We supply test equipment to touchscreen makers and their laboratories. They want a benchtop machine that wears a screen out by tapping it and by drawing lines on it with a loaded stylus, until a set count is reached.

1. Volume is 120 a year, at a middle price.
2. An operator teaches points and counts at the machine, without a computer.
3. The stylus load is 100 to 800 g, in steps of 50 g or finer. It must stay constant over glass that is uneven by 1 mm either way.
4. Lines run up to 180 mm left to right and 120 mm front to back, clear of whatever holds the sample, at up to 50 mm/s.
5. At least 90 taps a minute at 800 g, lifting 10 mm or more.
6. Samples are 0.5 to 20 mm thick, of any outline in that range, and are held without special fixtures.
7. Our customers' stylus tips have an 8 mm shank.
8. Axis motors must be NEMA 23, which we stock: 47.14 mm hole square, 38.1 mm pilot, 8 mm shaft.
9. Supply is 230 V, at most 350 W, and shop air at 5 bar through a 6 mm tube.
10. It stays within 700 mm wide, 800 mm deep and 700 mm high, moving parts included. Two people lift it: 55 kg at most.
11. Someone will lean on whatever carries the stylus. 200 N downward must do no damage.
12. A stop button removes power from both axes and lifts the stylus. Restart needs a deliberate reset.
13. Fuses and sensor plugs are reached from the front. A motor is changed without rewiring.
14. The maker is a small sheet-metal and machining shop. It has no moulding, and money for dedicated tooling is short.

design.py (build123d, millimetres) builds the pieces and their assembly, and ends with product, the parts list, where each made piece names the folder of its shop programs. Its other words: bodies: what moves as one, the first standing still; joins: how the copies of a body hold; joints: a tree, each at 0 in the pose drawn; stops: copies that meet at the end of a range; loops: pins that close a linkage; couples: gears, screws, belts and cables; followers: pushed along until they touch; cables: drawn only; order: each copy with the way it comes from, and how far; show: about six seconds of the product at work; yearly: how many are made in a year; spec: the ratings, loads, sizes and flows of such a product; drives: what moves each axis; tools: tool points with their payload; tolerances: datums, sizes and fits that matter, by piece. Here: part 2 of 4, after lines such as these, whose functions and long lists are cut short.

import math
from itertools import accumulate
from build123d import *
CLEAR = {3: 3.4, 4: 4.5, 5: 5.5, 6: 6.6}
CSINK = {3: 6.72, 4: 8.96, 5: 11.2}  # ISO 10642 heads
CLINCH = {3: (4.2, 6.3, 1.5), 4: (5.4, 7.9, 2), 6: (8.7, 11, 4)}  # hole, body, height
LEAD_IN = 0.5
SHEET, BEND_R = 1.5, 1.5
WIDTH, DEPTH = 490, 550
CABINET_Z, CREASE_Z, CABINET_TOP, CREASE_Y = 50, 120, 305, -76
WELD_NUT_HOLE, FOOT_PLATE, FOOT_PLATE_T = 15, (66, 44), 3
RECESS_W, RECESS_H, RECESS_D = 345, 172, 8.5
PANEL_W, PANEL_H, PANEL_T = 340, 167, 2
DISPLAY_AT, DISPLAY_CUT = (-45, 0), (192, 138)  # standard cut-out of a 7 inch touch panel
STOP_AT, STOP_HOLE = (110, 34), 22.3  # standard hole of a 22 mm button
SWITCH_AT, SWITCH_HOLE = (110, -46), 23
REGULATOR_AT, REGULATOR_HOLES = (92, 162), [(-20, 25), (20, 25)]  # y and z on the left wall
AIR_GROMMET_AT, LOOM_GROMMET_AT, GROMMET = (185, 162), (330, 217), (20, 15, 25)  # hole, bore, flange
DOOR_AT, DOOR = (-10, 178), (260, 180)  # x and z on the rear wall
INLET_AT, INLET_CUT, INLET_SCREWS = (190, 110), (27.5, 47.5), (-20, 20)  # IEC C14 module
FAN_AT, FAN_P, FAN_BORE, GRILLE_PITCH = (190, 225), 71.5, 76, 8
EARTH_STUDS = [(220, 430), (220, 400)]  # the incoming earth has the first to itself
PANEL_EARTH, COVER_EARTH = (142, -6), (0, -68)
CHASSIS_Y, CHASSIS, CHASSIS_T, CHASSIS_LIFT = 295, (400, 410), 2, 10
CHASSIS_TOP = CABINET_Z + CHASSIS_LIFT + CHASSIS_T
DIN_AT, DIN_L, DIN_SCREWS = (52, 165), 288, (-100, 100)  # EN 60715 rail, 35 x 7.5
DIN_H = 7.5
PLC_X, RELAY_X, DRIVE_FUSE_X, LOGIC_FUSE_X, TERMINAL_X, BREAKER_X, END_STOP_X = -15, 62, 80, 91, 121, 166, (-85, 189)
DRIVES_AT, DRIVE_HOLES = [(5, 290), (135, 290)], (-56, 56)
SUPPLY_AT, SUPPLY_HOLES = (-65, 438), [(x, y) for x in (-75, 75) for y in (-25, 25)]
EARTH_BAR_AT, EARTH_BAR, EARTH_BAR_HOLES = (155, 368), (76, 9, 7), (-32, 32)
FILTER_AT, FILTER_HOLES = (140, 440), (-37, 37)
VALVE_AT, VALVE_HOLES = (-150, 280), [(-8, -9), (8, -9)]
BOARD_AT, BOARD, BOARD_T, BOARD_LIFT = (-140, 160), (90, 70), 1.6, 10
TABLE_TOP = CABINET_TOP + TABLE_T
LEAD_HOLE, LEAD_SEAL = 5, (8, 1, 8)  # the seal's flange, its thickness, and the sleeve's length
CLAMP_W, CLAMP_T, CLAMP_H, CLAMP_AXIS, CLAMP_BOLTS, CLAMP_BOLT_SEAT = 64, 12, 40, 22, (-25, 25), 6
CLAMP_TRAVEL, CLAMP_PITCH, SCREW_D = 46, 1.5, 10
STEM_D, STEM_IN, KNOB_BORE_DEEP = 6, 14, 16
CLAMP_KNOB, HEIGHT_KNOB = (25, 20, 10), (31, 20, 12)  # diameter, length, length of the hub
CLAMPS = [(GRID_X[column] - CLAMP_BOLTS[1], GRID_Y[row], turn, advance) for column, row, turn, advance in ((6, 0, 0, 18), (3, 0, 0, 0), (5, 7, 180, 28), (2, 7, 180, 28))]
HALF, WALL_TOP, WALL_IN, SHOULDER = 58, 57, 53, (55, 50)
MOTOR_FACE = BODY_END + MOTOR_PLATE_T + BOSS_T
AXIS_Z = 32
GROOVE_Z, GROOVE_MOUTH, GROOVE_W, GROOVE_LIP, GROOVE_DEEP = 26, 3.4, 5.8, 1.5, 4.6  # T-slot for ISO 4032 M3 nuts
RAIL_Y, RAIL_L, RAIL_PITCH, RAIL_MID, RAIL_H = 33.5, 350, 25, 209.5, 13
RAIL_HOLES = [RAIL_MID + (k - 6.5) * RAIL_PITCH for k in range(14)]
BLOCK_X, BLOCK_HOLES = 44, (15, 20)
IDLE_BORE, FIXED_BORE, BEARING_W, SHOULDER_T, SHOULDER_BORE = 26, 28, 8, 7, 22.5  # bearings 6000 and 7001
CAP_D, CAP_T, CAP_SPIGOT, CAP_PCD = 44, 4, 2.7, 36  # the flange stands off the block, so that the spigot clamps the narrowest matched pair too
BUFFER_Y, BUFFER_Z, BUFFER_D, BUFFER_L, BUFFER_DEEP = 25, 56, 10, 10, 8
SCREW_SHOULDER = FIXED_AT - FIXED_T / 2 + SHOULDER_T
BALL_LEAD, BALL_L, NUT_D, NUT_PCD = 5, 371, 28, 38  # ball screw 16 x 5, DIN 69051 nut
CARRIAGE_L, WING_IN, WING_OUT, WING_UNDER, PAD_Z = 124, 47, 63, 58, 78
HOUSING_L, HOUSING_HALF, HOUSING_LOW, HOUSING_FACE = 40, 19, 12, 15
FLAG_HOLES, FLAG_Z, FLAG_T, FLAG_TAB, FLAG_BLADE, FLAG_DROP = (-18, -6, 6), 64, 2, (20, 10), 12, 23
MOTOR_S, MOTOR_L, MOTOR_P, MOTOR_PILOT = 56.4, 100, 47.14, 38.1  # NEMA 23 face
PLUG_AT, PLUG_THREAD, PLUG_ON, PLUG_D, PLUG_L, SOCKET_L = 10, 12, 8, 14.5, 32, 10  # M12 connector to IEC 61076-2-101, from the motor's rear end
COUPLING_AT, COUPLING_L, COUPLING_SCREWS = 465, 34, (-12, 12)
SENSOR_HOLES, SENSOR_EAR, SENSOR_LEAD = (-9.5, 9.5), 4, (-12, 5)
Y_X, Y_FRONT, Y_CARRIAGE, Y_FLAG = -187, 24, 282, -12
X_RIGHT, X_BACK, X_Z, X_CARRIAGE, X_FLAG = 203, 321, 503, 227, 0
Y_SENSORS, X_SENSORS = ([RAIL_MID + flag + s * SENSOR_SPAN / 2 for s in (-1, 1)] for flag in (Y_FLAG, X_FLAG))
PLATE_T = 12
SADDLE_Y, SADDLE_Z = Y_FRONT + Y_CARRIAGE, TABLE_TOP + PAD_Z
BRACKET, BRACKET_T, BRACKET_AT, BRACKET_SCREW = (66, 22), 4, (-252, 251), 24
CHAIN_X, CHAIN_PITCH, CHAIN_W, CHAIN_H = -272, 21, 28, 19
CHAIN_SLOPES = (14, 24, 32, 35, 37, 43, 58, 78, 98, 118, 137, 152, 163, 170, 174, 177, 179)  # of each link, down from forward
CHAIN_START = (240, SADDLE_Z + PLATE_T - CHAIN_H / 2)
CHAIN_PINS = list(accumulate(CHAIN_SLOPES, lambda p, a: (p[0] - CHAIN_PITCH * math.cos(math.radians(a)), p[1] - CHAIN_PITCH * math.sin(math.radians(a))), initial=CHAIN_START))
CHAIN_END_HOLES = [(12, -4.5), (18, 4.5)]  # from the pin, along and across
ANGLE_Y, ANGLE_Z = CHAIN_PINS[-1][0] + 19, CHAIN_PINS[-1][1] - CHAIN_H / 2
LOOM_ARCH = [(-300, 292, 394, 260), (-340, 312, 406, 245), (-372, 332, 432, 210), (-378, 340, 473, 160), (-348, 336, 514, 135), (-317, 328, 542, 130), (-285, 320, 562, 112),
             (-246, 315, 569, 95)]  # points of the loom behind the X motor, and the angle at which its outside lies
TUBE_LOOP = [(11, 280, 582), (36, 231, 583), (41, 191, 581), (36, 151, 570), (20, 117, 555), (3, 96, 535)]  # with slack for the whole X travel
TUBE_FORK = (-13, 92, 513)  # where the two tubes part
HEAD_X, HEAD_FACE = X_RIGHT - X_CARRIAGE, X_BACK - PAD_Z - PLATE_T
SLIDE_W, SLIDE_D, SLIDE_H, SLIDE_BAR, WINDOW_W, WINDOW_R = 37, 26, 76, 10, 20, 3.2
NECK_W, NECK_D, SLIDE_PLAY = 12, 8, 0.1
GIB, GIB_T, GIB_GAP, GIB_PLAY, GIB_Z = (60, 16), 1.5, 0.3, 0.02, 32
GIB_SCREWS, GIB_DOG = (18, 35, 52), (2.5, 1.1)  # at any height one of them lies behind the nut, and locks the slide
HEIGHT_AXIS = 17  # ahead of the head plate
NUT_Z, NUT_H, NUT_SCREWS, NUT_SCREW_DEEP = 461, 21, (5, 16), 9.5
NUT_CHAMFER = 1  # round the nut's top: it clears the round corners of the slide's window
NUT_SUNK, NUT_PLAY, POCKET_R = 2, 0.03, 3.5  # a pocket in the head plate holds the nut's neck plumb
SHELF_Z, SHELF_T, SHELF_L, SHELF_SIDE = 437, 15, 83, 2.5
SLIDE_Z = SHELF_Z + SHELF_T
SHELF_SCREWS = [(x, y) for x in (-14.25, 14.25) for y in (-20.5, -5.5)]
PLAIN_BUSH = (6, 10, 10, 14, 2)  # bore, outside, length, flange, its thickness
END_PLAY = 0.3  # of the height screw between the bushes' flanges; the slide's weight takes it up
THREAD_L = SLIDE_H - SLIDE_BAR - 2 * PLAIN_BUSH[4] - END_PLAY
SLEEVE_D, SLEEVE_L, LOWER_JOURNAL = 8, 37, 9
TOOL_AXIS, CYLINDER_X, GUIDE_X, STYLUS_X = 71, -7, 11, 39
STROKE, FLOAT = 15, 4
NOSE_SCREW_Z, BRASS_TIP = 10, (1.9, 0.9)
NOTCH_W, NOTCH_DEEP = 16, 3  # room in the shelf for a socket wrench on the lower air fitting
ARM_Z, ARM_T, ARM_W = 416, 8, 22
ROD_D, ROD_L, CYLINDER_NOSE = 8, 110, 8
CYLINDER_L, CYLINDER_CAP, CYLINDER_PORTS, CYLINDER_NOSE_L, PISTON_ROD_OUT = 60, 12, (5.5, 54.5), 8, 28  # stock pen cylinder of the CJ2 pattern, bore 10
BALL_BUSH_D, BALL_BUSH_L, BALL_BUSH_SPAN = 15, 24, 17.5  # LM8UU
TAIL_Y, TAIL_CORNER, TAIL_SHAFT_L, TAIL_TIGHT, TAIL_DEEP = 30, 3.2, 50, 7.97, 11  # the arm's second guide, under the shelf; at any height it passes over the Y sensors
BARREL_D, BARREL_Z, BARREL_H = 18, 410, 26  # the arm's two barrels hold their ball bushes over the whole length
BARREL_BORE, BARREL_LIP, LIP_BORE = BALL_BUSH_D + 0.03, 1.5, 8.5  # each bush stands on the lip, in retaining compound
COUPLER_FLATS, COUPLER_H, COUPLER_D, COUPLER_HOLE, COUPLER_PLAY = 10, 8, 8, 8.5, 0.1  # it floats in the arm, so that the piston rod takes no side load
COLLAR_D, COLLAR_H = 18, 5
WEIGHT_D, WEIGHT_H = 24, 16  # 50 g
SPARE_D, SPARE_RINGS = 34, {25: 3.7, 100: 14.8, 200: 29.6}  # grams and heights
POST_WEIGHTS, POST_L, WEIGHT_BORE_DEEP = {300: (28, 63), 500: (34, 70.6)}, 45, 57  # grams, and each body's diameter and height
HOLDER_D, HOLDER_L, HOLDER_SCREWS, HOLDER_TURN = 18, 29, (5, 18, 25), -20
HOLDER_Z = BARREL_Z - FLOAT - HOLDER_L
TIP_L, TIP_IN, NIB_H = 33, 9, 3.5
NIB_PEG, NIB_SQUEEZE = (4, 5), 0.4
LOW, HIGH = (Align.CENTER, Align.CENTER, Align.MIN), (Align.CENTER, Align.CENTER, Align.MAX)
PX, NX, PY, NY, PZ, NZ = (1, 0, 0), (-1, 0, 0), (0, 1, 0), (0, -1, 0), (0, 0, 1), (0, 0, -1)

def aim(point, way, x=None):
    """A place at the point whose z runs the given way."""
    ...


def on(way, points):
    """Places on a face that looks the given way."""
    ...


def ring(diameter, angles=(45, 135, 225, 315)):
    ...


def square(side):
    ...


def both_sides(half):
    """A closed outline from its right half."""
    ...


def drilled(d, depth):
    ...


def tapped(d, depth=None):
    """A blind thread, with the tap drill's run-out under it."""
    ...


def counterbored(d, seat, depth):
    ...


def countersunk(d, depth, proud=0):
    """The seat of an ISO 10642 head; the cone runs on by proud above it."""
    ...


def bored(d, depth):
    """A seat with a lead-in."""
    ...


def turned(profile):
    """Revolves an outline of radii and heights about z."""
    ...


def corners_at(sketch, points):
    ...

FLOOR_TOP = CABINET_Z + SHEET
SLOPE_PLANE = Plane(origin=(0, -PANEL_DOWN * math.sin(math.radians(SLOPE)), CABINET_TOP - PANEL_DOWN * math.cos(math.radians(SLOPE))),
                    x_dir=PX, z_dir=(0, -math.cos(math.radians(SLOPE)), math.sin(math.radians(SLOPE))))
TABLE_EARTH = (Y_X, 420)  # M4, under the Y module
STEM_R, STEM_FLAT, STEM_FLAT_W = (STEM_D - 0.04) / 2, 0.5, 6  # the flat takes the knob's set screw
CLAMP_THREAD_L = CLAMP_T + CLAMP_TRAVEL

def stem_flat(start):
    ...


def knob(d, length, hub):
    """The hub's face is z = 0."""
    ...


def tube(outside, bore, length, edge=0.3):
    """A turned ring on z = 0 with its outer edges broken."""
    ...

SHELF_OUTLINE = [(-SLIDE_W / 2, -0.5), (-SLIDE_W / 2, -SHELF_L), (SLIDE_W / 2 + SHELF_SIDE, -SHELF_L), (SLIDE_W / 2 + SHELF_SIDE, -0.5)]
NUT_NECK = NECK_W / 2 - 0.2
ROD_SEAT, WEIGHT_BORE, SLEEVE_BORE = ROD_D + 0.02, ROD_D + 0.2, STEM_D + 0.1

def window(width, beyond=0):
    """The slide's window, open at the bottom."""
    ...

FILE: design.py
def make_height_slide():
    with BuildPart() as slide:
        with Locations((0, -SLIDE_D / 2)):
            Box(SLIDE_W, SLIDE_D, SLIDE_H, align=LOW)
        extrude(Plane.XZ.offset(NECK_D) * window(WINDOW_W), amount=SLIDE_D, dir=NY, mode=Mode.SUBTRACT)
        extrude(Plane.XZ * window(NECK_W), amount=NECK_D, dir=NY, mode=Mode.SUBTRACT)
        with Locations((0, -HEIGHT_AXIS, SLIDE_H)):
            drilled(PLAIN_BUSH[1], SLIDE_BAR)
        with Locations(*on(NZ, [(x, y, 0) for x, y in SHELF_SCREWS])):
            tapped(4)
        with Locations(*on(NX, [(-SLIDE_W / 2, -HEIGHT_AXIS, z) for z in GIB_SCREWS])):
            drilled(4, SLIDE_W / 2)
    return slide.part


def make_gib():
    """It takes up the slide's side play; the points of its three screws stand in the holes."""
    with BuildPart() as gib:
        with BuildSketch():
            RectangleRounded(*GIB, 1)
            with Locations(*[(z - GIB_Z, 0) for z in GIB_SCREWS]):
                Circle(GIB_DOG[0] / 2 + 0.1, mode=Mode.SUBTRACT)
        extrude(amount=GIB_T)
    return gib.part


GIB_X = GIB_GAP - WINDOW_W / 2
NUT_LEFT, NUT_RIGHT, NUT_SHOULDER = GIB_X + GIB_T + GIB_PLAY, WINDOW_W / 2 - GIB_PLAY, -NECK_D - SLIDE_PLAY
NUT_OUTLINE = [(NUT_RIGHT, 1 - SLIDE_D), (NUT_RIGHT, NUT_SHOULDER), (NUT_NECK, NUT_SHOULDER), (NUT_NECK, NUT_SUNK),
               (-NUT_NECK, NUT_SUNK), (-NUT_NECK, NUT_SHOULDER), (NUT_LEFT, NUT_SHOULDER), (NUT_LEFT, 1 - SLIDE_D)]


def make_height_nut():
    """Its shoulders keep the slide on the head plate."""
    with BuildPart() as nut:
        with BuildSketch():
            Polygon(*NUT_OUTLINE, align=None)
            with Locations((0, -HEIGHT_AXIS)):
                Circle(SCREW_D / 2, mode=Mode.SUBTRACT)
        extrude(amount=NUT_H)
        chamfer(nut.faces().sort_by(Axis.Z)[-1].outer_wire().edges(), NUT_CHAMFER)
        with Locations(*on(PY, [(0, NUT_SUNK, z) for z in NUT_SCREWS])):
            tapped(4, NUT_SCREW_DEEP)
    return nut.part


KNOB_UP = THREAD_L + PLAIN_BUSH[2] + 0.1 + SLEEVE_L  # from the thread's lower end to the knob's hub


def make_height_screw():
    """Its thread starts on z = 0; a journal lies at each end."""
    end, r = KNOB_UP + STEM_IN, SCREW_D / 2
    with BuildPart() as screw:
        turned([(0, -LOWER_JOURNAL), (STEM_R - LEAD_IN, -LOWER_JOURNAL), (STEM_R, LEAD_IN - LOWER_JOURNAL), (STEM_R, 0), (r - 1, 0), (r, 1), (r, THREAD_L - 1), (r - 1, THREAD_L),
                (STEM_R, THREAD_L), (STEM_R, end - LEAD_IN), (STEM_R - LEAD_IN, end), (0, end)])
        stem_flat(KNOB_UP)
    return screw.part


def make_height_sleeve():
    with BuildPart() as sleeve:
        tube(SLEEVE_D, SLEEVE_BORE, SLEEVE_L, 0.2)
    return sleeve.part


def make_height_knob():
    return knob(*HEIGHT_KNOB)


def notch_outline():
    """It ends at the cylinder's cap, and runs out at the shelf's front."""
    with BuildSketch(Plane.XY.offset(SHELF_T)) as outline:
        with Locations((CYLINDER_X, -TOOL_AXIS - CYLINDER_CAP / 2)):
            RectangleRounded(NOTCH_W, NOTCH_W, POCKET_R, align=(Align.CENTER, Align.MAX))
    return outline.sketch


def make_cylinder_shelf():
    with BuildPart() as shelf:
        with BuildSketch():
            Polygon(*SHELF_OUTLINE, align=None)
            with Locations((CYLINDER_X, -TOOL_AXIS)):  # M8 x 1 for the cylinder's nose
                Circle(CYLINDER_NOSE / 2, mode=Mode.SUBTRACT)
        extrude(amount=SHELF_T)
        extrude(notch_outline(), amount=-NOTCH_DEEP, mode=Mode.SUBTRACT)
        with Locations(aim((GUIDE_X, -TOOL_AXIS, 0), NZ)):
            bored(BALL_BUSH_D, SHELF_T)
        with Locations(aim((CYLINDER_X, TAIL_Y - TOOL_AXIS, 0), NZ)):
            bored(TAIL_TIGHT, TAIL_DEEP)
        with Locations((0, -HEIGHT_AXIS, SHELF_T)):
            bored(PLAIN_BUSH[1], SHELF_T)
        with Locations(*on(NZ, [(x, y, 0) for x, y in SHELF_SCREWS])):
            drilled(CLEAR[4], SHELF_T)
        with Locations(aim((-SLIDE_W / 2, -TOOL_AXIS, NOSE_SCREW_Z), NX)):  # locks the cylinder with its ports forward
            drilled(4, SLIDE_W / 2 + CYLINDER_X)
    return shelf.part


BARRELS = [(STYLUS_X, 0), (CYLINDER_X, TAIL_Y)]
BARREL_UNDER, BARREL_TOP = BARREL_Z - ARM_Z, BARREL_Z + BARREL_H - ARM_Z


def arm_outline():
    half = ARM_W / 2
    with BuildSketch() as outline:
        with Locations((CYLINDER_X - half, 0)):
            Rectangle(STYLUS_X - CYLINDER_X + half, ARM_W, align=(Align.MIN, Align.CENTER))
        with Locations((CYLINDER_X, TAIL_Y / 2)):
            Rectangle(ARM_W, TAIL_Y)
        with Locations(*BARRELS):
            Circle(half)
        fillet(corners_at(outline, [(CYLINDER_X + half, half)]), TAIL_CORNER)
    return outline.sketch


def make_stylus_arm():
    """It is clamped to the guide rod and runs on the tail shaft. The stylus barrel's two ends stop the float, so that no blow falls on its bush."""
    with BuildPart() as arm:
        extrude(arm_outline(), amount=ARM_T)
        with Locations(*[(x, y, BARREL_TOP) for x, y in BARRELS]):
            Cylinder(BARREL_D / 2, BARREL_H, align=HIGH)
            bored(BARREL_BORE, BARREL_H - BARREL_LIP)
            drilled(LIP_BORE, BARREL_H)
        with Locations((CYLINDER_X, 0, ARM_T)):
            drilled(COUPLER_HOLE, ARM_T)
        with Locations((GUIDE_X, 0, ARM_T)):
            bored(ROD_SEAT, ARM_T)
        with Locations(aim((GUIDE_X, ARM_W / 2, ARM_T / 2), PY)):
            drilled(3, ARM_W / 2)
    return arm.part


COUPLER_NECK = ARM_T + COUPLER_PLAY
COUPLER_L = COUPLER_NECK + COUPLER_H


def make_rod_coupler():
    """The piston rod is screwed into its hexagon; the arm hangs on a washer under its neck, which ends on z = 0."""
    with BuildPart() as coupler:
        turned([(0, 0), (COUPLER_D / 2 - LEAD_IN, 0), (COUPLER_D / 2, LEAD_IN), (COUPLER_D / 2, COUPLER_NECK), (0, COUPLER_NECK)])
        hexagon(COUPLER_FLATS, COUPLER_NECK, COUPLER_L)
        Hole(4 / 2)
    return coupler.part


def make_head_rod():
    """Guide rod and stylus rod, cut from hardened and ground shaft."""
    with BuildPart() as rod:
        Cylinder(ROD_D / 2, ROD_L, align=LOW)
        chamfer(rod.edges().filter_by(GeomType.CIRCLE), LEAD_IN)
    return rod.part


def make_lift_collar():
    with BuildPart() as collar:
        tube(COLLAR_D, ROD_SEAT, COLLAR_H)
        with Locations(aim((0, COLLAR_D / 2, COLLAR_H / 2), PY)):
            drilled(3, COLLAR_D / 2)
    return collar.part


def make_ring_weight():
    with BuildPart() as weight:
        tube(WEIGHT_D, WEIGHT_BORE, WEIGHT_H, LEAD_IN)
    return weight.part


def make_weight(grams):
    with BuildPart() as weight:
        tube(SPARE_D, WEIGHT_BORE, SPARE_RINGS[grams], LEAD_IN)
    return weight.part


def make_post_weight(grams):
    """Its blind bore takes all of the stylus' free rod; its post takes the rings."""
    d, high = POST_WEIGHTS[grams]
    r, post, top = d / 2, ROD_D / 2, high + POST_L
    with BuildPart() as weight:
        turned([(0, 0), (r - LEAD_IN, 0), (r, LEAD_IN), (r, high - LEAD_IN), (r - LEAD_IN, high), (post, high), (post, top - LEAD_IN), (post - LEAD_IN, top), (0, top)])
        with Locations(aim((0, 0, 0), NZ)):
            bored(WEIGHT_BORE, WEIGHT_BORE_DEEP)
    return weight.part


def make_tip_holder():
    with BuildPart() as holder:
        tube(HOLDER_D, ROD_SEAT, HOLDER_L, LEAD_IN)
        with Locations(*on(NY, [(0, -HOLDER_D / 2, z) for z in HOLDER_SCREWS])):
            drilled(4, HOLDER_D / 2)
    return holder.part


TIP_D, NIB_HOLE_DEEP = ROD_D - 0.02, NIB_PEG[1] + 1


def make_tip():
    with BuildPart() as tip:
        Cylinder(TIP_D / 2, TIP_L, align=LOW)
        chamfer(tip.edges().filter_by(GeomType.CIRCLE), 0.3)
        with Locations(aim((0, 0, 0), NZ)):
            drilled(NIB_PEG[0], NIB_HOLE_DEEP)
    return tip.part


# ================================================================ standard fasteners
HEAD = {3: (5.5, 3, 2.5), 4: (7, 4, 3), 5: (8.5, 5, 4), 6: (10, 6, 5)}  # ISO 4762: diameter, height, key
BUTTON = {3: (5.7, 1.65, 2), 4: (7.6, 2.2, 2.5)}  # ISO 7380
SUNK_KEY, SET_KEY = {3: 2, 4: 2.5, 5: 3}, {3: 1.5, 4: 2}


def hexagon(flats, low, high, mode=Mode.ADD):
    with BuildSketch(Plane.XY.offset(low)) as outline:
        RegularPolygon(flats / 2, 6, major_radius=False)
    extrude(outline.sketch, amount=high - low, mode=mode)


def shank(d, length):
    return [(0, -length), (0.38 * d, -length), (d / 2, 0.12 * d - length)]


def make_cap_screw(d, length):
    across, high, key = HEAD[d]
    with BuildPart() as screw:
        turned([*shank(d, length), (d / 2, 0), (across / 2, 0), (across / 2, 0.9 * high), (0.45 * across, high), (0, high)])
        hexagon(key, 0.45 * high, high, Mode.SUBTRACT)
    return screw.part


def make_button_screw(d, length):
    across, high, key = BUTTON[d]
    with BuildPart() as screw:
        turned([*shank(d, length), (d / 2, 0), (across / 2, 0), (across / 2, 0.15 * high), (0.4 * across, 0.65 * high), (0.23 * across, high), (0, high)])
        hexagon(key, 0.4 * high, high, Mode.SUBTRACT)
    return screw.part


def make_sunk_screw(d, length):
    with BuildPart() as screw:
        turned([*shank(d, length), (d / 2, (d - CSINK[d]) / 2), (CSINK[d] / 2, 0), (0, 0)])
        hexagon(SUNK_KEY[d], -0.44 * d, 0, Mode.SUBTRACT)
    return screw.part


def make_set_screw(d, length):
    with BuildPart() as screw:
        turned([*shank(d, length), (d / 2, 0), (0, 0)])
        hexagon(SET_KEY[d], -0.39 * length, 0, Mode.SUBTRACT)
    return screw.part


def make_pointed_screw(d, length, point, out):
    """A set screw with a dog point or a soft tip."""
    with BuildPart() as screw:
        turned([(0, -length), (point / 2, -length), (point / 2, out - length), *shank(d, length - out)[1:], (d / 2, 0), (0, 0)])
        hexagon(SET_KEY[d], -0.39 * length, 0, Mode.SUBTRACT)
    return screw.part


def make_nylon_nut():
    with BuildPart() as nut:
        hexagon(7, 0, 3.2)
        turned([(0, 3.2), (3.3, 3.2), (3.3, 4.5), (2.8, 5), (0, 5)])
        Hole(4 / 2)
    return nut.part


WELD_STUD_FLANGE = 1


def make_weld_stud():
    with BuildPart() as stud:
        turned([(0, 0), (2.75, 0), (2.75, WELD_STUD_FLANGE), (2, WELD_STUD_FLANGE), (2, 9.5), (1.5, 10), (0, 10)])
    return stud.part


def make_nut(d, flats, high):
    with BuildPart() as nut:
        hexagon(flats, 0, high)
        Hole(d / 2)
    return nut.part


def make_pin(d, length):
    with BuildPart() as pin:
        Cylinder(d / 2, length, align=LOW)
        chamfer(pin.edges().filter_by(GeomType.CIRCLE), 0.1 * d)
    return pin.part


def make_clinch_nut(d):
    hole, across, high = CLINCH[d]
    with BuildPart() as nut:
        turned([(d / 2, -0.9), (hole / 2, -0.9), (hole / 2, 0), (across / 2, 0), (across / 2, high), (d / 2, high)])
    return nut.part


def make_ring(outside, bore, length):
    with BuildPart() as part:
        turned([(bore / 2, 0), (outside / 2, 0), (outside / 2, length), (bore / 2, length)])
    return part.part


def make_weld_nut():
    with BuildPart() as nut:
        hexagon(19, 0, 10)
        Cylinder(WELD_NUT_HOLE / 2 - 0.1, 1.2, align=HIGH)
        Hole(12 / 2)
    return nut.part


def make_circlip(groove_d, width, lug, gap):
    inner = groove_d / 2
    with BuildPart() as clip:
        with BuildSketch():
            with Locations((0, 0.2 * width)):
                Circle(inner + 0.8 * width)
            with Locations((0, -0.6 * inner)):
                Rectangle(gap + 6, inner + lug, align=(Align.CENTER, Align.MAX))
            Circle(inner + lug, mode=Mode.INTERSECT)
            Circle(inner, mode=Mode.SUBTRACT)
            Rectangle(gap, inner + 2 * lug, align=(Align.CENTER, Align.MAX), mode=Mode.SUBTRACT)
            with Locations(*[(s * (gap / 2 + 1.5), -inner - 0.3 * lug) for s in (-1, 1)]):
                Circle(0.75, mode=Mode.SUBTRACT)
        extrude(amount=1)
    return clip.part


# ================================================================ bought drive parts
def rail_section(play):
    w, waist, h = 6 + play, 5 + play, 8
    with BuildSketch(Plane.YZ) as section:
        Polygon(*both_sides([(w, -play), (w, 3.6), (waist, 4.6), (waist, 5.4), (w, 6.4), (w, h - 0.4 + play), (w - 0.4, h + play)]), align=None)
    return section.sketch


RAIL_SEAT = 3.5  # under the rail screws' heads


def make_rail():
    with BuildPart() as rail:
        extrude(rail_section(0), amount=RAIL_L / 2, both=True)
        with Locations(*[(x - RAIL_MID, 0, 8) for x in RAIL_HOLES]):
            CounterBoreHole(1.75, 3, 8 - RAIL_SEAT)
    return rail.part


def make_rail_block():
    with BuildPart() as block:
        with Locations((0, 0, 3)):
            Box(21.7, 27, RAIL_H - 3, align=LOW)
            Box(34.7, 26.2, RAIL_H - 3.5, align=LOW)  # end caps with their wipers
        extrude(rail_section(0.05), amount=20, both=True, mode=Mode.SUBTRACT)
        with Locations((0, 0, RAIL_H)), GridLocations(*BLOCK_HOLES, 2, 2):
            drilled(3, 3.5)
    return block.part


JOURNAL_L, LOCK_THREAD, DRIVE_END, NUT_FLANGE = 36, 14, 28, 10


def make_ball_screw():
    """The fixed bearings' shoulder is z = 0; the ball thread is drawn at its major diameter."""
    low, top = -JOURNAL_L - DRIVE_END, BALL_L + 11
    with BuildPart() as screw:
        turned([(0, low), (4.5, low), (5, low + 0.5), (5, -JOURNAL_L), (5.5, -JOURNAL_L), (6, 0.5 - JOURNAL_L), (6, 0), (7.7, 0), (8, 0.3), (8, BALL_L - 0.8), (7.2, BALL_L), (5, BALL_L),
                (5, BALL_L + BEARING_W), (4.8, BALL_L + BEARING_W), (4.8, BALL_L + BEARING_W + 1.1), (5, BALL_L + BEARING_W + 1.1), (5, top - 0.5), (4.5, top), (0, top)])
    return screw.part


def make_ball_nut():
    """Its flange seats with its upper face on z = 0."""
    with BuildPart() as nut:
        turned([(8.05, -NUT_FLANGE), (24, -NUT_FLANGE), (24, 0), (NUT_D / 2 - 0.01, 0), (NUT_D / 2 - 0.01, HOUSING_L - 0.8), (NUT_D / 2 - 0.8, HOUSING_L), (8.05, HOUSING_L)])
        Box(48, 40, 2 * HOUSING_L, mode=Mode.INTERSECT)
        with Locations(*ring(NUT_PCD, (0, 45, 135, 180, 225, 315))):
            drilled(CLEAR[5], NUT_FLANGE)
    return nut.part


def make_outer_ring(outside, bore):
    with BuildPart() as part:
        tube(outside, bore, BEARING_W)
    return part.part


MOTOR_SOCKET = (0, -MOTOR_S / 2 - SOCKET_L, PLUG_AT - MOTOR_L)


def make_motor():
    """The flange's face is z = 0; the socket looks toward -y."""
    with BuildPart() as motor:
        Box(MOTOR_S, MOTOR_S, MOTOR_L, align=HIGH)
        chamfer(motor.edges().filter_by(Axis.Z), 2.5)
        with BuildSketch(Plane.XY.offset(-5)):  # room for the screws' heads
            with Locations(*square(MOTOR_P + 10)):
                RectangleRounded(19.4, 19.4, 4.7)
        extrude(amount=-MOTOR_L, mode=Mode.SUBTRACT)
        Cylinder(MOTOR_PILOT / 2, 1.6, align=LOW)
        with Locations((0, 0, 1.6)):
            drilled(8.1, 26.6)
        with Locations(*square(MOTOR_P)):
            drilled(5.3, 5)
        with Locations(aim(MOTOR_SOCKET, NY)):
            Cylinder(PLUG_THREAD / 2, SOCKET_L, align=HIGH)
    return motor.part


def make_motor_plug():
    """Its ring, below z = 0, screws on to the motor's socket."""
    r = PLUG_D / 2
    with BuildPart() as plug:
        turned([(0, 0), (PLUG_THREAD / 2, 0), (PLUG_THREAD / 2, -PLUG_ON), (r, -PLUG_ON), (r, 5), (r - 1, 6), (r - 1, 20), (4, PLUG_L), (0, PLUG_L)])
    return plug.part


def make_motor_shaft():
    with BuildPart() as shaft:
        turned([(0, -24.9), (4, -24.9), (4, 20.5), (3.5, 21), (0, 21)])
    return shaft.part


COUPLING_SCREW_Y, COUPLING_SEAT = 8.5, 4

def make_coupling():
    """Beam coupling along x: a 10 mm clamp hub at -x, an 8 mm one at +x."""
    with BuildPart() as coupling:
        Cylinder(12.5, COUPLING_L, rotation=(0, 90, 0))
        for way, bore in ((-1, 10), (1, 8)):
            with Locations(aim((way * COUPLING_L / 2, 0, 0), (way, 0, 0))):
                drilled(bore, COUPLING_L / 2)
        for x in COUPLING_SCREWS:
            with Locations((x, 7, 0)):
                Box(10.5, 14, 1, mode=Mode.SUBTRACT)  # the hub's slit
            with Locations((x, COUPLING_SCREW_Y, 12.5)):
                counterbored(3, 12.5 - COUPLING_SEAT, 12.5)
                drilled(3, 25)
        with Locations(*[(x, y, 0) for x, y in ((-6.6, 8), (-2.2, -8), (2.2, 8), (6.6, -8))]):
            Box(0.8, 22, 26, mode=Mode.SUBTRACT)  # the cuts that let it flex
    return coupling.part


def make_buffer():
    with BuildPart() as buffer:
        turned([*shank(4, 6), (2, 0), (BUFFER_D / 2, 0), (BUFFER_D / 2, BUFFER_L - 1), (BUFFER_D / 2 - 1, BUFFER_L), (0, BUFFER_L)])
    return buffer.part


def make_sensor():
    """Slotted light sensor: it lies on z = 0, its fork opens toward +y."""
    with BuildPart() as sensor:
        with Locations((0, 7.5, 0)):
            Box(7, 29, 13.4, align=LOW)
        with Locations((0, 18, 3.7)):
            Box(7, 10, 5, align=LOW, mode=Mode.SUBTRACT)
        with BuildSketch():
            SlotOverall(26, 7)
            with Locations(*[(x, 0) for x in SENSOR_HOLES]):
                Circle(1.6, mode=Mode.SUBTRACT)
        extrude(amount=SENSOR_EAR)
        with Locations(aim((0, *SENSOR_LEAD), PY)):
            Cylinder(2.5, 6, align=LOW)
    return sensor.part


CHEEK, CHAIN_BAR, CHAIN_END_L = 1.9, 2, 24
TONGUE_L, TONGUE_Z, TONGUE_TIE = 10, 8, 3.5  # the strain relief behind each end bracket


def chain_cheeks(outer, at, start, end, other=None):
    """A pair of side plates that are round about the pin at x = at, and hollow about the other."""
    with BuildSketch(Plane.XZ) as plate:
        with Locations(((start + end) / 2, 0)):
            Rectangle(abs(end - start), CHAIN_H)
        if at is not None:
            with Locations((at, 0)):
                Circle(CHAIN_H / 2)
        if other is not None:
            with Locations((other, 0)):
                Circle(CHAIN_H / 2 + 0.2, mode=Mode.SUBTRACT)
    near, far = {True: (CHEEK, 0), False: (4, 4 - CHEEK), None: (4 - CHEEK, CHEEK)}[outer]
    for y in (CHAIN_W / 2 - far, near - CHAIN_W / 2):
        extrude(Pos(0, y, 0) * plate.sketch, amount=near - far, dir=NY)


def chain_eye(x):
    with Locations(aim((x, 0, 0), PY)):
        Cylinder(2.6, CHAIN_W, mode=Mode.SUBTRACT)


def chain_pins(x):
    for s in (-1, 1):
        with Locations(aim((x, s * CHAIN_W / 2, 0), (0, s, 0))):
            Cylinder(2.5, 3, align=HIGH)


def chain_bar(x, length, side):
    with Locations((x, 0, side * (CHAIN_H - CHAIN_BAR) / 2)):
        Box(length, CHAIN_W - 8, CHAIN_BAR)


def make_chain_link():
    """Eyes on x = 0, pins one pitch on; +z is the outside of the bend."""
    with BuildPart() as link:
        chain_cheeks(True, 0, 0, CHAIN_PITCH - 5.5, CHAIN_PITCH)
        chain_cheeks(False, CHAIN_PITCH, 5.5, CHAIN_PITCH, 0)
        with Locations(*[(CHAIN_PITCH / 2, s * (CHAIN_W / 2 - 2), z) for s in (-1, 1) for z in (-8.5, 8.5)]):
            Box(8, 1, 2)
        chain_eye(0)
        chain_pins(CHAIN_PITCH)
        chain_bar(CHAIN_PITCH / 2, 14, 1)
        chain_bar(CHAIN_PITCH / 2, 9, -1)
    return link.part


def chain_foot(way):
    with Locations(*[(way * (CHAIN_END_L + 10) / 2, s * (CHAIN_W / 2 - 2), 0) for s in (-1, 1)]):
        Box(CHAIN_END_L - 10, 4, CHAIN_H)
    chain_bar(way * (CHAIN_END_L + 6) / 2, CHAIN_END_L - 6, 1)
    with Locations((way * (CHAIN_END_L + TONGUE_L / 2 - 2.5), 0, TONGUE_Z)):
        Box(TONGUE_L, 12, CHAIN_BAR, align=HIGH)
    with Locations(*[(way * a, b, CHAIN_H / 2) for a, b in CHAIN_END_HOLES]):
        drilled(CLEAR[3], CHAIN_BAR)


def make_chain_moving_end():
    with BuildPart() as end:
        chain_cheeks(False, 0, -CHAIN_END_L, 0)
        chain_pins(0)
        chain_foot(-1)
    return end.part


def make_chain_fixed_end():
    with BuildPart() as end:
        chain_cheeks(True, 0, 0, CHAIN_END_L)
        chain_eye(0)
        chain_foot(1)
    return end.part


def make_plain_bush():
    """Its flange's seat is z = 0, its sleeve lies below."""
    bore, outside, length, flange, t = PLAIN_BUSH
    with BuildPart() as bush:
        turned([(bore / 2, t - length), (outside / 2 - 0.3, t - length), (outside / 2, t - length + 0.3), (outside / 2, 0), (flange / 2, 0), (flange / 2, t), (bore / 2, t)])
    return bush.part


BUSH_GROOVES = ((BALL_BUSH_L - BALL_BUSH_SPAN) / 2, (BALL_BUSH_L + BALL_BUSH_SPAN) / 2 - 1.1)


def make_ball_bush():
    with BuildPart() as bush:
        tube(BALL_BUSH_D, ROD_D + 0.04, BALL_BUSH_L)
        for z in BUSH_GROOVES:
            with BuildSketch(Plane.XY.offset(z)):
                Circle(BALL_BUSH_D)
                Circle(14.3 / 2, mode=Mode.SUBTRACT)
            extrude(amount=1.1, mode=Mode.SUBTRACT)
    return bush.part


def make_nib():
    with BuildPart() as nib:
        Cylinder(3.6, NIB_H, align=HIGH)
        fillet(nib.edges().group_by(Axis.Z)[0], NIB_H - 0.3)
        Cylinder((NIB_PEG[0] + NIB_SQUEEZE) / 2, NIB_PEG[1], align=LOW)
    return nib.part


# ================================================================ bought air parts
CYLINDER_BORE, CHAMBER, GALLERY_D, PORT_THREAD = 10, (11, 49), 7.4, 3
G18 = 9.73


def make_cylinder():
    """Pen cylinder, bore 10: its shoulder is z = 0, the M8 x 1 nose points down and the M5 ports face -y."""
    with BuildPart() as cylinder:
        with Locations(*[(0, 0, z) for z in CYLINDER_PORTS]):
            Box(CYLINDER_CAP, CYLINDER_CAP, 11)
        chamfer(cylinder.edges().filter_by(Axis.Z), 1.2)
        Cylinder(5.5, CYLINDER_L, align=LOW)
        Cylinder(CYLINDER_NOSE / 2, CYLINDER_NOSE_L, align=HIGH)
        with Locations((0, 0, CHAMBER[1])):
            drilled(CYLINDER_BORE, CHAMBER[1] - CHAMBER[0])
            drilled(4.1, CHAMBER[1] + CYLINDER_NOSE_L)
        with Locations((0, 0, CYLINDER_L / 2)):  # galleries from the ports to the two chambers
            Cylinder(GALLERY_D / 2, CYLINDER_PORTS[1] - CYLINDER_PORTS[0] + 4, mode=Mode.SUBTRACT)
        with Locations(*on(NY, [(0, -CYLINDER_CAP / 2, z) for z in CYLINDER_PORTS])):
            drilled(5, PORT_THREAD)
    return cylinder.part


def make_piston_rod():
    with BuildPart() as rod:
        piston, under = CYLINDER_BORE / 2 - 0.03, CHAMBER[0] + STROKE
        turned([*shank(4, PISTON_ROD_OUT), (2, under), (piston, under), (piston, CHAMBER[1]), (0, CHAMBER[1])])
    return rod.part


FITTINGS = {"M5": (4, 5, 2.5, 10, 14.5), "G4": (4, G18, 6, 12, 14.5), "G6": (6, G18, 6, 13, 16.5)}  # tube, thread, its length, hexagon, height


def make_fitting(size):
    hose, thread, length, flats, high = FITTINGS[size]
    r = hose / 2 + 2.9
    with BuildPart() as body:
        hexagon(flats, 0, 4)
        turned([*shank(thread, length), (thread / 2, 0), (r, 0), (r, high - 0.6), (r - 0.6, high), (0, high)])
        with Locations((0, 0, high)):
            drilled(hose + 2, 4.5)
            drilled(hose + 0.2, 12.5)
        Hole(1.25)
    return body.part


def make_fitting_collar(size):
    hose, _, _, _, high = FITTINGS[size]
    bore = hose / 2 + 0.1
    with BuildPart() as collar:
        turned([(bore, high - 4.5), (bore + 0.9, high - 4.5), (bore + 0.9, high + 0.8), (bore + 3, high + 0.8), (bore + 3, high + 2.2), (bore, high + 2.2)])
    return collar.part


def make_silencer():
    with BuildPart() as silencer:
        hexagon(12, 0, 4)
        turned([*shank(G18, 6), (G18 / 2, 4), (5.5, 4), (4, 17), (0, 17)])
    return silencer.part


VALVE_H, VALVE_W, VALVE_OUTLETS, VALVE_EXHAUSTS = 18, 27, (-9.5, 9.5), (-16, 16)
VALVE_PORTS = [*[((x, VALVE_W / 2, VALVE_H / 2), PY) for x in VALVE_OUTLETS], *[((x, -VALVE_W / 2, VALVE_H / 2), NY) for x in (0, *VALVE_EXHAUSTS)]]


def make_valve():
    with BuildPart() as valve:
        with Locations((3.5, 0)):
            Box(77, VALVE_W, VALVE_H, align=LOW)
        fillet(valve.edges().filter_by(Axis.X), 1)
        with Locations(*[(x, y, VALVE_H) for x, y in VALVE_HOLES]):
            drilled(3.3, VALVE_H)
        with Locations(*[aim(*port) for port in VALVE_PORTS]):
            drilled(G18, 8)
            drilled(3.5, VALVE_W / 2)
        for a, b in ((VALVE_OUTLETS[0], 0), (VALVE_OUTLETS[1], VALVE_EXHAUSTS[1])):  # the spool's ways with the coil off
            with Locations(aim(((a + b) / 2, 0, VALVE_H / 2), PX)):
                Cylinder(2.5, b - a + 1, mode=Mode.SUBTRACT)
    return valve.part


def make_valve_coil():
    with BuildPart() as coil:
        with Locations((55, 12.5, 0.3)):
            Box(26, 52, VALVE_H - 0.6, align=LOW)
        chamfer(coil.edges().filter_by(Axis.Y), 0.8)
        with Locations(*on(PX, [(68, 0, VALVE_H / 2), (68, 27.5, VALVE_H / 2)])):  # coil nut and cable gland
            Cylinder(6, 7, align=LOW)
    return coil.part


REGULATOR_OUT, REGULATOR_MID, REGULATOR_HALF = 36, 19, 20
REGULATOR_PORTS = [((-REGULATOR_MID, -REGULATOR_HALF, 0), NY), ((-REGULATOR_MID, REGULATOR_HALF, 0), PY), ((-REGULATOR_OUT, 0, 0), NX)]  # in, out, gauge


def make_regulator():
    """Filter-regulator on its bracket; the wall is x = 0."""
    with BuildPart() as regulator:
        with Locations((-REGULATOR_MID, 0, 0)):
            Box(REGULATOR_OUT - 2, 2 * REGULATOR_HALF, 34)
            Cylinder(12, 34, align=LOW)  # bonnet and knob
            Cylinder(15, 72, align=HIGH)  # bowl
            Cylinder(4, 84, align=HIGH)  # drain
        with Locations((-1, 0, 12)):
            Box(2, 54, 42)
        with Locations(*on(NX, [(-2, y, z) for y, z in REGULATOR_HOLES])):
            drilled(CLEAR[4], 2)
        with Locations(*[aim(*port) for port in REGULATOR_PORTS]):
            drilled(G18, 10)
            drilled(4, REGULATOR_HALF)
    return regulator.part


def make_gauge_case():
    with BuildPart() as case:
        Box(14, 14, 8, align=LOW)
        turned([*shank(G18, 8), (G18 / 2, 8), (17, 8), (19, 10), (19, 30), (0, 30)])
    return case.part


def make_gauge_bezel():
    with BuildPart() as bezel:
        turned([(19, 26), (19.7, 26), (19.7, 32), (18, 34), (16.5, 34), (16.5, 30), (19, 30)])
    return bezel.part


def make_gauge_dial():
    with BuildPart() as dial:
        with BuildSketch(Plane.XY.offset(30)):
            Circle(16.5)
            with PolarLocations(14, 11, -45, 270, endpoint=True):
                Rectangle(3, 0.5, mode=Mode.SUBTRACT)
        extrude(amount=0.5)
        with BuildSketch(Plane.XY.offset(30.5)):  # pointer
            Polygon((-1, -4), (1, -4), (0.2, 12), (-0.2, 12), align=None)
        extrude(amount=0.8)
    return dial.part


# ================================================================ bought electrics and fittings
DISPLAY_CLAMPS, CLAMP_OUT, HOOK_Z, DISPLAY_DEEP = [(s, y) for s in (-1, 1) for y in (-45, 45)], 100.5, -15, 32
DISPLAY_BODY = (DISPLAY_CUT[0] - 2, DISPLAY_CUT[1] - 2)


def make_display():
    with BuildPart() as display:
        with BuildSketch():
            RectangleRounded(198, 146, 3)
        extrude(amount=6)
        chamfer(display.edges().group_by(Axis.Z)[-1], 1)
        Box(*DISPLAY_BODY, DISPLAY_DEEP, align=HIGH)
        with Locations((0, 2, 6)):
            Box(154, 87, 1.5, align=HIGH, mode=Mode.SUBTRACT)
        with Locations(*[(s * DISPLAY_BODY[0] / 2, y, HOOK_Z) for s, y in DISPLAY_CLAMPS]):
            Box(8, 10.2, 6, mode=Mode.SUBTRACT)
    return display.part


def make_display_glass():
    with BuildPart() as glass:
        with Locations((0, 2, 4.5)):
            Box(154, 87, 1, align=LOW)
    return glass.part


def make_display_clamp():
    """Its hook points to -x; its screw stands on the origin."""
    with BuildPart() as clamp:
        with Locations((-0.7, 0, HOOK_Z)):
            Box(9.6, 10, 12)
        with Locations((-6.5, 0, HOOK_Z)):
            Box(5.6, 10, 6)
        drilled(4, 25)
    return clamp.part


def make_stop_body():
    with BuildPart() as body:
        turned([(0, -13), (11, -13), (11, 0), (14.75, 0), (14.75, 10), (13.75, 11), (9.1, 11), (9.1, 4), (0, 4)])
    return body.part


def make_stop_head():
    with BuildPart() as head:
        with Locations((0, 0, 19)):
            Cylinder(19.5, 15, align=LOW)
        fillet(head.edges().group_by(Axis.Z)[-1], 6)
        with Locations((0, 0, 9)):
            Cylinder(9, 10, align=LOW)
        with BuildSketch(Plane.XY.offset(34)):  # arrows that show the way to turn
            for a in (10, 130, 250):
                SlotArc(CenterArc((0, 0), 11.5, a, 85), 1.8)
        extrude(amount=-0.6, mode=Mode.SUBTRACT)
    return head.part


def make_stop_contacts():
    with BuildPart() as contacts:
        with Locations((0, 0, -13)):
            Box(29.5, 29.5, 6, align=HIGH)
        with Locations((-5, 0, -19), (5, 0, -19)):
            Box(9.7, 38, 28, align=HIGH)
        with Locations(*on(NZ, [(x, y, -47) for x in (-5, 5) for y in (-14, 14)])):
            drilled(6.5, 2)
    return contacts.part


def make_switch():
    r = SWITCH_HOLE / 2 - 0.15
    with BuildPart() as switch:
        turned([(0, -17), (r, -17), (r, 0), (14.5, 0), (14.5, 1.6), (13.3, 2.8), (11, 2.8), (11, -3), (0, -3)])
        with BuildSketch(Plane.XZ):  # sprung wings
            Polygon((r - 1, -PANEL_T), (r + 0.6, -PANEL_T), (r - 0.2, -16), (r - 1, -16), align=None)
            mirror(about=Plane.YZ)
        extrude(amount=2.5, both=True)
        with Locations(*[(0, y, -17) for y in (-5.5, 0, 5.5)]):
            Box(6.3, 0.8, 8, align=HIGH)
    return switch.part


def make_switch_rocker():
    with BuildPart() as rocker:
        with Locations((0, 0, -3)):
            Cylinder(10.8, 9, align=LOW)
        with BuildSketch(Plane.YZ):
            Polygon((-12, 3), (0, 3), (12, 5.8), (12, 8), (-12, 8), align=None)
        extrude(amount=12, both=True, mode=Mode.SUBTRACT)
    return rocker.part


def make_din_rail():
    with BuildPart() as rail:
        with BuildSketch(Plane.YZ):
            Polygon(*both_sides([(13.5, 0), (13.5, DIN_H - 1), (17.5, DIN_H - 1), (17.5, DIN_H), (12.5, DIN_H), (12.5, 1)]), align=None)
        extrude(amount=DIN_L / 2, both=True)
        with Locations(*[(x, 0, 1) for x in DIN_SCREWS]):
            drilled(CLEAR[4], 1)
    return rail.part


def din_unit(width, length, high, nose, ledge, ways):
    """A housing that clips on the rail, whose top is z = 0, with a row of screw terminals on each ledge."""
    with BuildPart() as unit:
        with BuildSketch(Plane.YZ):
            Polygon(*both_sides([(0, 0), (17.55, 0), (17.55, -1), (16, -1), (16, -3), (length / 2, -3), (length / 2, ledge), (nose / 2, ledge), (nose / 2, high)]), align=None)
        extrude(amount=width / 2, both=True)
        if ways:
            with Locations((0, 0, ledge)), GridLocations((width - 2) / ways, (length + nose) / 2, ways, 2):
                drilled(3.6, 3)
    return unit.part


def make_plc():
    return din_unit(130, 90, 62, 60, 36, 16)


RELAY_W, RELAY_H, RELAY_TIERS = 22.5, 114, ((99, 75, 46), (75, 51, 70))  # each tier's length, nose and ledge
DRIVE_FUSE_W, DRIVE_FUSE_L, DRIVE_FUSE_NOSE, DRIVE_FUSE_LEDGE = 12.5, 80, 50, 46


def make_safety_relay():
    tiers = [din_unit(RELAY_W, length, high, nose, ledge, 4) for (length, nose, ledge), high in zip(RELAY_TIERS, (60, RELAY_H))]
    with BuildPart() as relay:
        add(tiers)
    return relay.part


def make_drive_fuse():
    return din_unit(DRIVE_FUSE_W, DRIVE_FUSE_L, 80, DRIVE_FUSE_NOSE, DRIVE_FUSE_LEDGE, 2)


def make_breaker():
    return din_unit(36, 82, 68, 45, 46, 2)


def make_terminal():
    return din_unit(6.2, 44, 36, 12, 32, 1)


def make_fuse_terminal():
    return din_unit(8, 58, 48, 30, 28, 1)


EARTH_BAR_PITCH = 9


def make_earth_bar():
    with BuildPart() as bar:
        Box(*EARTH_BAR, align=LOW)
        with Locations((0, 0, EARTH_BAR[2])):
            with GridLocations(EARTH_BAR_PITCH, 1, 5, 1):
                drilled(3.6, 3)
            with Locations(*[(x, 0) for x in EARTH_BAR_HOLES]):
                drilled(CLEAR[4], EARTH_BAR[2])
    return bar.part


def make_end_stop():
    return din_unit(8, 44, 28, 20, 16, 0)


DRIVE_FOOT = 3


def make_stepper_drive():
    with BuildPart() as drive:
        Box(122, 76, DRIVE_FOOT, align=LOW)
        Box(100, 76, 34, align=LOW)
        with Locations((0, -38, 7)), GridLocations(6, 1, 15, 1):  # heat sink's fins
            Box(3, 16, 9, mode=Mode.SUBTRACT)
        with Locations((-26, 43, 20), (26, 43, 20)):  # signal and power plugs
            Box(33, 10, 14)
        with Locations(*[(x, 0, DRIVE_FOOT) for x in DRIVE_HOLES]):
            drilled(CLEAR[4], DRIVE_FOOT)
    return drive.part


def make_power_supply():
    with BuildPart() as supply:
        with Locations((-8.5, 0)):
            Box(198, 115, 30, align=LOW)
        Box(215, 115, 1.5, align=LOW)
        with Locations((26.5, 0, 30)), GridLocations(12, 12, 8, 8):
            drilled(6, 1)
        with Locations((-69.5, 0, 30)):  # fan
            drilled(60, 1)
        with Locations(*on(NZ, [(x, y, 0) for x, y in SUPPLY_HOLES])):
            drilled(4, 5)
    return supply.part


STRIP_AT, STRIP_PITCH, STRIP_TOP = (98, -11.5), 9.5, 19


def make_supply_terminals():
    with BuildPart() as terminals:
        with Locations((*STRIP_AT, 1.5)):
            Box(15, 87, STRIP_TOP - 1.5, align=LOW)
            with GridLocations(1, STRIP_PITCH, 1, 10):  # walls between the nine screws
                Box(15, 1.5, STRIP_TOP + 4.5, align=LOW)
    return terminals.part


FILTER_BLOCK_Y, FILTER_BLOCK_Z, FILTER_BLOCK_H = 32, 8, 14


def make_filter_terminals():
    with BuildPart() as terminals:
        Box(30, 14, FILTER_BLOCK_H, align=LOW)
        with Locations((-8, 0, FILTER_BLOCK_H), (8, 0, FILTER_BLOCK_H)):
            drilled(3.6, 3)
    return terminals.part


def make_mains_filter():
    with BuildPart() as can:
        Box(60, 50, 30, align=LOW)
        fillet(can.edges().filter_by(Axis.Z), 3)
        with BuildSketch():
            SlotOverall(86, 14)
            with Locations(*[(x, 0) for x in FILTER_HOLES]):
                Circle(CLEAR[4] / 2, mode=Mode.SUBTRACT)
        extrude(amount=1)
    return can.part


INLET_T = 3


def make_inlet():
    with BuildPart() as inlet:
        with BuildSketch():
            RectangleRounded(31, 51.5, 2)
            SlotOverall(50, 12)
        extrude(amount=INLET_T)
        with BuildSketch():
            RectangleRounded(INLET_CUT[0] - 0.4, INLET_CUT[1] - 0.4, 2.3)
        extrude(amount=-24)
        with BuildSketch(Plane.XY.offset(INLET_T)):
            Polygon(*both_sides([(12.3, -21.8), (12.3, -10.2), (7.3, -5.2)]), align=None)
        extrude(amount=-16.5, mode=Mode.SUBTRACT)
        with Locations((-7, -15.5, -14), (7, -15.5, -14), (0, -11.5, -14)):
            Box(2, 4, 15.5, align=LOW)
        with Locations((-7, -15.5, -24), (7, -15.5, -24), (0, -11.5, -24), (-4, 14, -24), (4, 14, -24)):
            Box(0.8, 4.8, 8, align=HIGH)
        with Locations((0, 14, INLET_T)):  # switch
            Box(18, 12, 3, align=LOW)
        with Locations(*[(x, 0, INLET_T) for x in INLET_SCREWS]):
            countersunk(3, INLET_T)
    return inlet.part


FAN_T = 25


def make_fan_frame():
    with BuildPart() as frame:
        with BuildSketch(Plane.XY, Plane.XY.offset(FAN_T - 4)):
            RectangleRounded(80, 80, 3.5)
        extrude(amount=4)
        Cylinder(39.8, FAN_T, align=LOW)
        with PolarLocations(FAN_P / math.sqrt(2) - 4.5, 4, 45):  # ribs to the screws' sleeves
            Box(9, 2, FAN_T, align=LOW)
        with Locations(*square(FAN_P)):
            Cylinder(4, FAN_T, align=LOW)
        Hole(FAN_BORE / 2)
        Cylinder(17.5, 3, align=LOW)
        Cylinder(4, 16, align=LOW)
        Box(78, 4, 3, align=LOW)
        Box(4, 78, 3, align=LOW)
        with Locations(*square(FAN_P)):
            Hole(2.15)
    return frame.part


def make_fan_rotor():
    with BuildPart() as rotor:
        with Locations((0, 0, 14)):
            Cylinder(17.5, 21)
            with PolarLocations(26, 7):
                Box(20, 18, 1.2, rotation=(42, 0, 0))
        with Locations((0, 0, 16.05)):
            drilled(8.1, 14)
    return rotor.part


def make_grommet():
    """Its flange lies outside the wall; the tapered lip is pushed through."""
    hole, bore, flange = (d / 2 for d in GROMMET)
    with BuildPart() as grommet:
        turned([(bore, 2), (flange - 0.8, 2), (flange, 1.2), (flange, 0), (hole, 0), (hole, -SHEET), (hole + 0.7, -SHEET), (hole - 0.5, -SHEET - 3), (bore, -SHEET - 3)])
    return grommet.part


def make_lead_seal():
    """Its flange lies on the table; the sleeve is squeezed into the hole and closes on the lead."""
    flange, thick, length = LEAD_SEAL
    bore, r = 1.2, LEAD_HOLE / 2 + 0.3
    with BuildPart() as seal:
        turned([(bore, thick), (flange / 2, thick), (flange / 2, 0), (r, 0), (r, 1 - length), (r - 0.5, -length), (bore, -length)])
    return seal.part


def make_gland():
    with BuildPart() as gland:
        hexagon(19, 0, 3.5)
        hexagon(19, 5.5, 19)
        turned([(0, -8), (8, -8), (8, 0), (7.6, 0), (7.6, 19), (9.5, 19), (7.6, 25), (0, 25)])
        Hole(2.6)
    return gland.part


LUG_T, LUG_MOUTH, WASHER_T = 0.8, (0, 17, 2.5), 0.5


def make_earth_lug():
    with BuildPart() as lug:
        Cylinder(4, LUG_T, align=LOW)
        with Locations((0, 6)):
            Box(4, 8, LUG_T, align=LOW)
        with Locations(aim(LUG_MOUTH, PY)):
            Cylinder(2.5, 9, align=HIGH)
        Cylinder(2.15, LUG_T, align=LOW, mode=Mode.SUBTRACT)
    return lug.part


FOOT_H, FOOT_STUD = 28, 50


def make_foot_stud():
    """The floor is z = 0."""
    with BuildPart() as stud:
        turned([(0, 12), (12, 12), (12, 19), (10.5, 21), (6, 21), (6, FOOT_H + FOOT_STUD - 1), (5, FOOT_H + FOOT_STUD), (0, FOOT_H + FOOT_STUD)])
        hexagon(17, 21, FOOT_H)
    return stud.part


def make_foot_base():
    with BuildPart() as base:
        turned([(0, 0), (29, 0), (29, 4), (27.5, 6.5), (14, 18), (12, 18), (12, 12), (0, 12)])
    return base.part


def make_tie_mount():
    with BuildPart() as mount:
        Box(15, 15, 1, align=LOW)
        Box(7, 6, 4, align=LOW)
        with Locations((0, 0, 1)):
            Box(3, 6, 1.3, align=LOW, mode=Mode.SUBTRACT)
    return mount.part


def make_tie(wide, high):
    """A cable tie as drawn tight round a bundle along x; its inside starts on z = 0."""
    with BuildPart() as tie:
        with BuildSketch(Plane.YZ):
            with Locations((0, high / 2)):
                RectangleRounded(wide + 2, high + 2, 2.8)
                RectangleRounded(wide, high, 1.8, mode=Mode.SUBTRACT)
        extrude(amount=1.25, both=True)
        with Locations((0, 0, high + 0.5)):
            Box(4.2, 4, 3.5, align=LOW)
            Box(2.5, 1, 8, align=LOW)
    return tie.part


# ================================================================ places
Y_MODULE = aim((Y_X, Y_FRONT, TABLE_TOP), PZ, PY)
X_MODULE = aim((X_RIGHT, X_BACK, X_Z), NY, NX)
MODULES = [Y_MODULE, X_MODULE]
CARRIAGES = [Y_MODULE * Pos(Y_CARRIAGE, 0, 0), X_MODULE * Pos(X_CARRIAGE, 0, 0)]
SPINDLES = [m * aim((0, 0, AXIS_Z), PX, PY) for m in MODULES]  # z along the screw
SHOULDERS = [m * aim((SCREW_SHOULDER, 0, AXIS_Z), NX, PY) for m in MODULES]  # z toward the idle end
NUT_SEATS = [c * aim((HOUSING_FACE, 0, AXIS_Z), NX, PY) for c in CARRIAGES]
MOTORS = [m * aim((MOTOR_FACE, 0, AXIS_Z), NX, NY) for m in MODULES]
MOTOR_PLUGS = [place * aim(MOTOR_SOCKET, NY) for place in MOTORS]
CAPS = [s * Pos(0, 0, SCREW_SHOULDER + 2 * BEARING_W + CAP_SPIGOT) for s in SPINDLES]
COUPLINGS = [m * Pos(COUPLING_AT, 0, AXIS_Z) for m in MODULES]
SENSORS = [m * aim((x, -HALF, GROOVE_Z), NY, PX) for m, row in zip(MODULES, (Y_SENSORS, X_SENSORS)) for x in row]
FLAGS = [c * aim((x, -WING_OUT, FLAG_Z), NY, PX) for c, x in zip(CARRIAGES, (Y_FLAG, X_FLAG))]
SADDLE = Pos(Y_X, SADDLE_Y, SADDLE_Z)
UPRIGHT = Pos(Y_X, X_BACK, SADDLE_Z + PLATE_T)
CHAIN_BRACKET = Pos(*BRACKET_AT, SADDLE_Z + PLATE_T)
CHAIN_ANGLE = Pos(-WIDTH / 2, ANGLE_Y, ANGLE_Z) * Rot(0, 180, 0)
LINKS = [Pos(CHAIN_X, y, z) * Rot(a, 0, 0) * Rot(0, 0, -90) for (y, z), a in zip(CHAIN_PINS, (*CHAIN_SLOPES, 180))]
MOVING_END, FIXED_END = Pos(CHAIN_X, *CHAIN_START) * Rot(0, 0, -90), LINKS.pop()
HEAD_PLATE = aim((HEAD_X, HEAD_FACE + PLATE_T, X_Z), NY, PX)
HEAD_AT = Pos(HEAD_X, HEAD_FACE, 0)
HEIGHT_SCREW = HEAD_AT * Pos(0, -HEIGHT_AXIS, SLIDE_Z + PLAIN_BUSH[4] + END_PLAY) * Rot(0, 0, -90)
CYLINDER, GUIDE, STYLUS = (HEAD_AT * Pos(x, -TOOL_AXIS, 0) for x in (CYLINDER_X, GUIDE_X, STYLUS_X))
CYLINDER_FITTINGS = [CYLINDER * aim((0, -CYLINDER_CAP / 2, SLIDE_Z + z), NY, PX) for z in CYLINDER_PORTS]
GUIDE_BUSH_Z = SLIDE_Z - BUSH_GROOVES[1]
TAIL = CYLINDER * Pos(0, TAIL_Y, 0)
COLLAR_Z = BARREL_Z + BARREL_H
HOLDER = STYLUS * Pos(0, 0, HOLDER_Z) * Rot(0, 0, HOLDER_TURN)
CLAMP_BODIES = [Pos(x, y, TABLE_TOP) * Rot(0, 0, turn) for x, y, turn, _ in CLAMPS]
JAWS = [body * Pos(0, CLAMP_T / 2 + clamp[3], 0) for body, clamp in zip(CLAMP_BODIES, CLAMPS)]
CLAMP_SCREWS = [jaw * aim((0, 0, CLAMP_AXIS), NY, PZ) for jaw in JAWS]
KNOBS = [HEIGHT_SCREW * Pos(0, 0, KNOB_UP), *[s * Pos(0, 0, CLAMP_THREAD_L) for s in CLAMP_SCREWS]]
TRAY = Location(SLOPE_PLANE) * Pos(0, 0, -RECESS_D)
PANEL_FACE = TRAY * Pos(0, 0, PANEL_T)
DISPLAY, STOP, SWITCH = (PANEL_FACE * Pos(*at) for at in (DISPLAY_AT, STOP_AT, SWITCH_AT))
DISPLAY_HOOKS = [DISPLAY * Pos(s * CLAMP_OUT, y) * Rot(0, 0, 90 - 90 * s) for s, y in DISPLAY_CLAMPS]
REGULATOR = Pos(-WIDTH / 2, *REGULATOR_AT)
GAUGE = REGULATOR * aim(*REGULATOR_PORTS[2], NY)
VALVE = Pos(*VALVE_AT, CHASSIS_TOP)
SUPPLY_FITTINGS = [*[REGULATOR * aim(*port) for port in REGULATOR_PORTS[:2]], VALVE * aim(*VALVE_PORTS[2], PX)]
VALVE_FITTINGS = [VALVE * aim(*port, PX) for port in VALVE_PORTS[:2]]
DIN_TOP = CHASSIS_TOP + DIN_H
TERMINALS = [TERMINAL_X + 6.2 * (k - 3.5) for k in range(8)]
BOARD_Z = CHASSIS_TOP - CHASSIS_T + BOARD_LIFT
BEAM_TOP = X_Z + HALF
LOOM_TIES = [Plane(origin=LOOM_ARCH[k][:3], x_dir=Vector(LOOM_ARCH[k + 1][:3]) - Vector(LOOM_ARCH[k - 1][:3]), z_dir=(Vector(LOOM_ARCH[k + 1][:3]) - Vector(LOOM_ARCH[k - 1][:3])).cross(Vector(PY))).location
             for k in (1, 6)]
TUBE_WAYS = [(Vector(b) - Vector(a)).normalized() for a, b in zip(TUBE_LOOP, [*TUBE_LOOP[1:], TUBE_FORK])]
TUBE_TIES = {k: Plane(origin=TUBE_LOOP[k], x_dir=way, z_dir=way.cross(Vector(PX))).location for k in (1, 3, 5) for way in [TUBE_WAYS[k - 1] + TUBE_WAYS[k]]}


def rear(at, outside=0):
    """A place on the rear wall that looks backward."""
    return aim((at[0], DEPTH + outside, at[1]), PY, NX)


def left(at, outside=0):
    """A place on the left wall that looks outward."""
    return aim((-WIDTH / 2 - outside, *at), NX)


FLIP = Rot(180, 0, 0)
FAN = rear(FAN_AT, -SHEET) * Rot(0, 180, 0)
WELD_STUDS = [TRAY * Pos(*PANEL_EARTH) * FLIP, rear(DOOR_AT) * Pos(*COVER_EARTH) * FLIP * Rot(0, 0, 90)]
EARTH_LUGS = [*[Pos(x, y, FLOOR_TOP) * Rot(0, 0, 180 * k) for k, (x, y) in enumerate(EARTH_STUDS)], *[stud * Pos(0, 0, WELD_STUD_FLANGE) for stud in WELD_STUDS],
              Pos(*TABLE_EARTH, CABINET_TOP) * FLIP * Rot(0, 0, -90)]  # inlet, earth bar, front panel, rear cover, table
CHAIN_ENDS = [(MOVING_END, -1), (FIXED_END, 1)]

if __name__ == "__main__":
    cap = {size: make_cap_screw(*size) for size in ((3, 10), (3, 16), (3, 25), (4, 14), (4, 16), (4, 20), (4, 25), (5, 12), (5, 14), (5, 16), (5, 20), (5, 22), (5, 40), (6, 10), (6, 16))}
    button = {size: make_button_screw(*size) for size in ((3, 6), (3, 8), (4, 6), (4, 8), (4, 12), (4, 35))}
    sunk = {size: make_sunk_screw(*size) for size in ((3, 10), (4, 16), (5, 12))}
    grub = {size: make_set_screw(*size) for size in ((3, 5), (3, 6), (4, 5), (4, 6))}
    clinch = {d: make_clinch_nut(d) for d in CLINCH}
    nut_m3, nut_m4, thin_m4, thin_m12 = make_nut(3, 5.5, 2.4), make_nut(4, 7, 3.2), make_nut(4, 7, 2), make_nut(12, 18, 6)
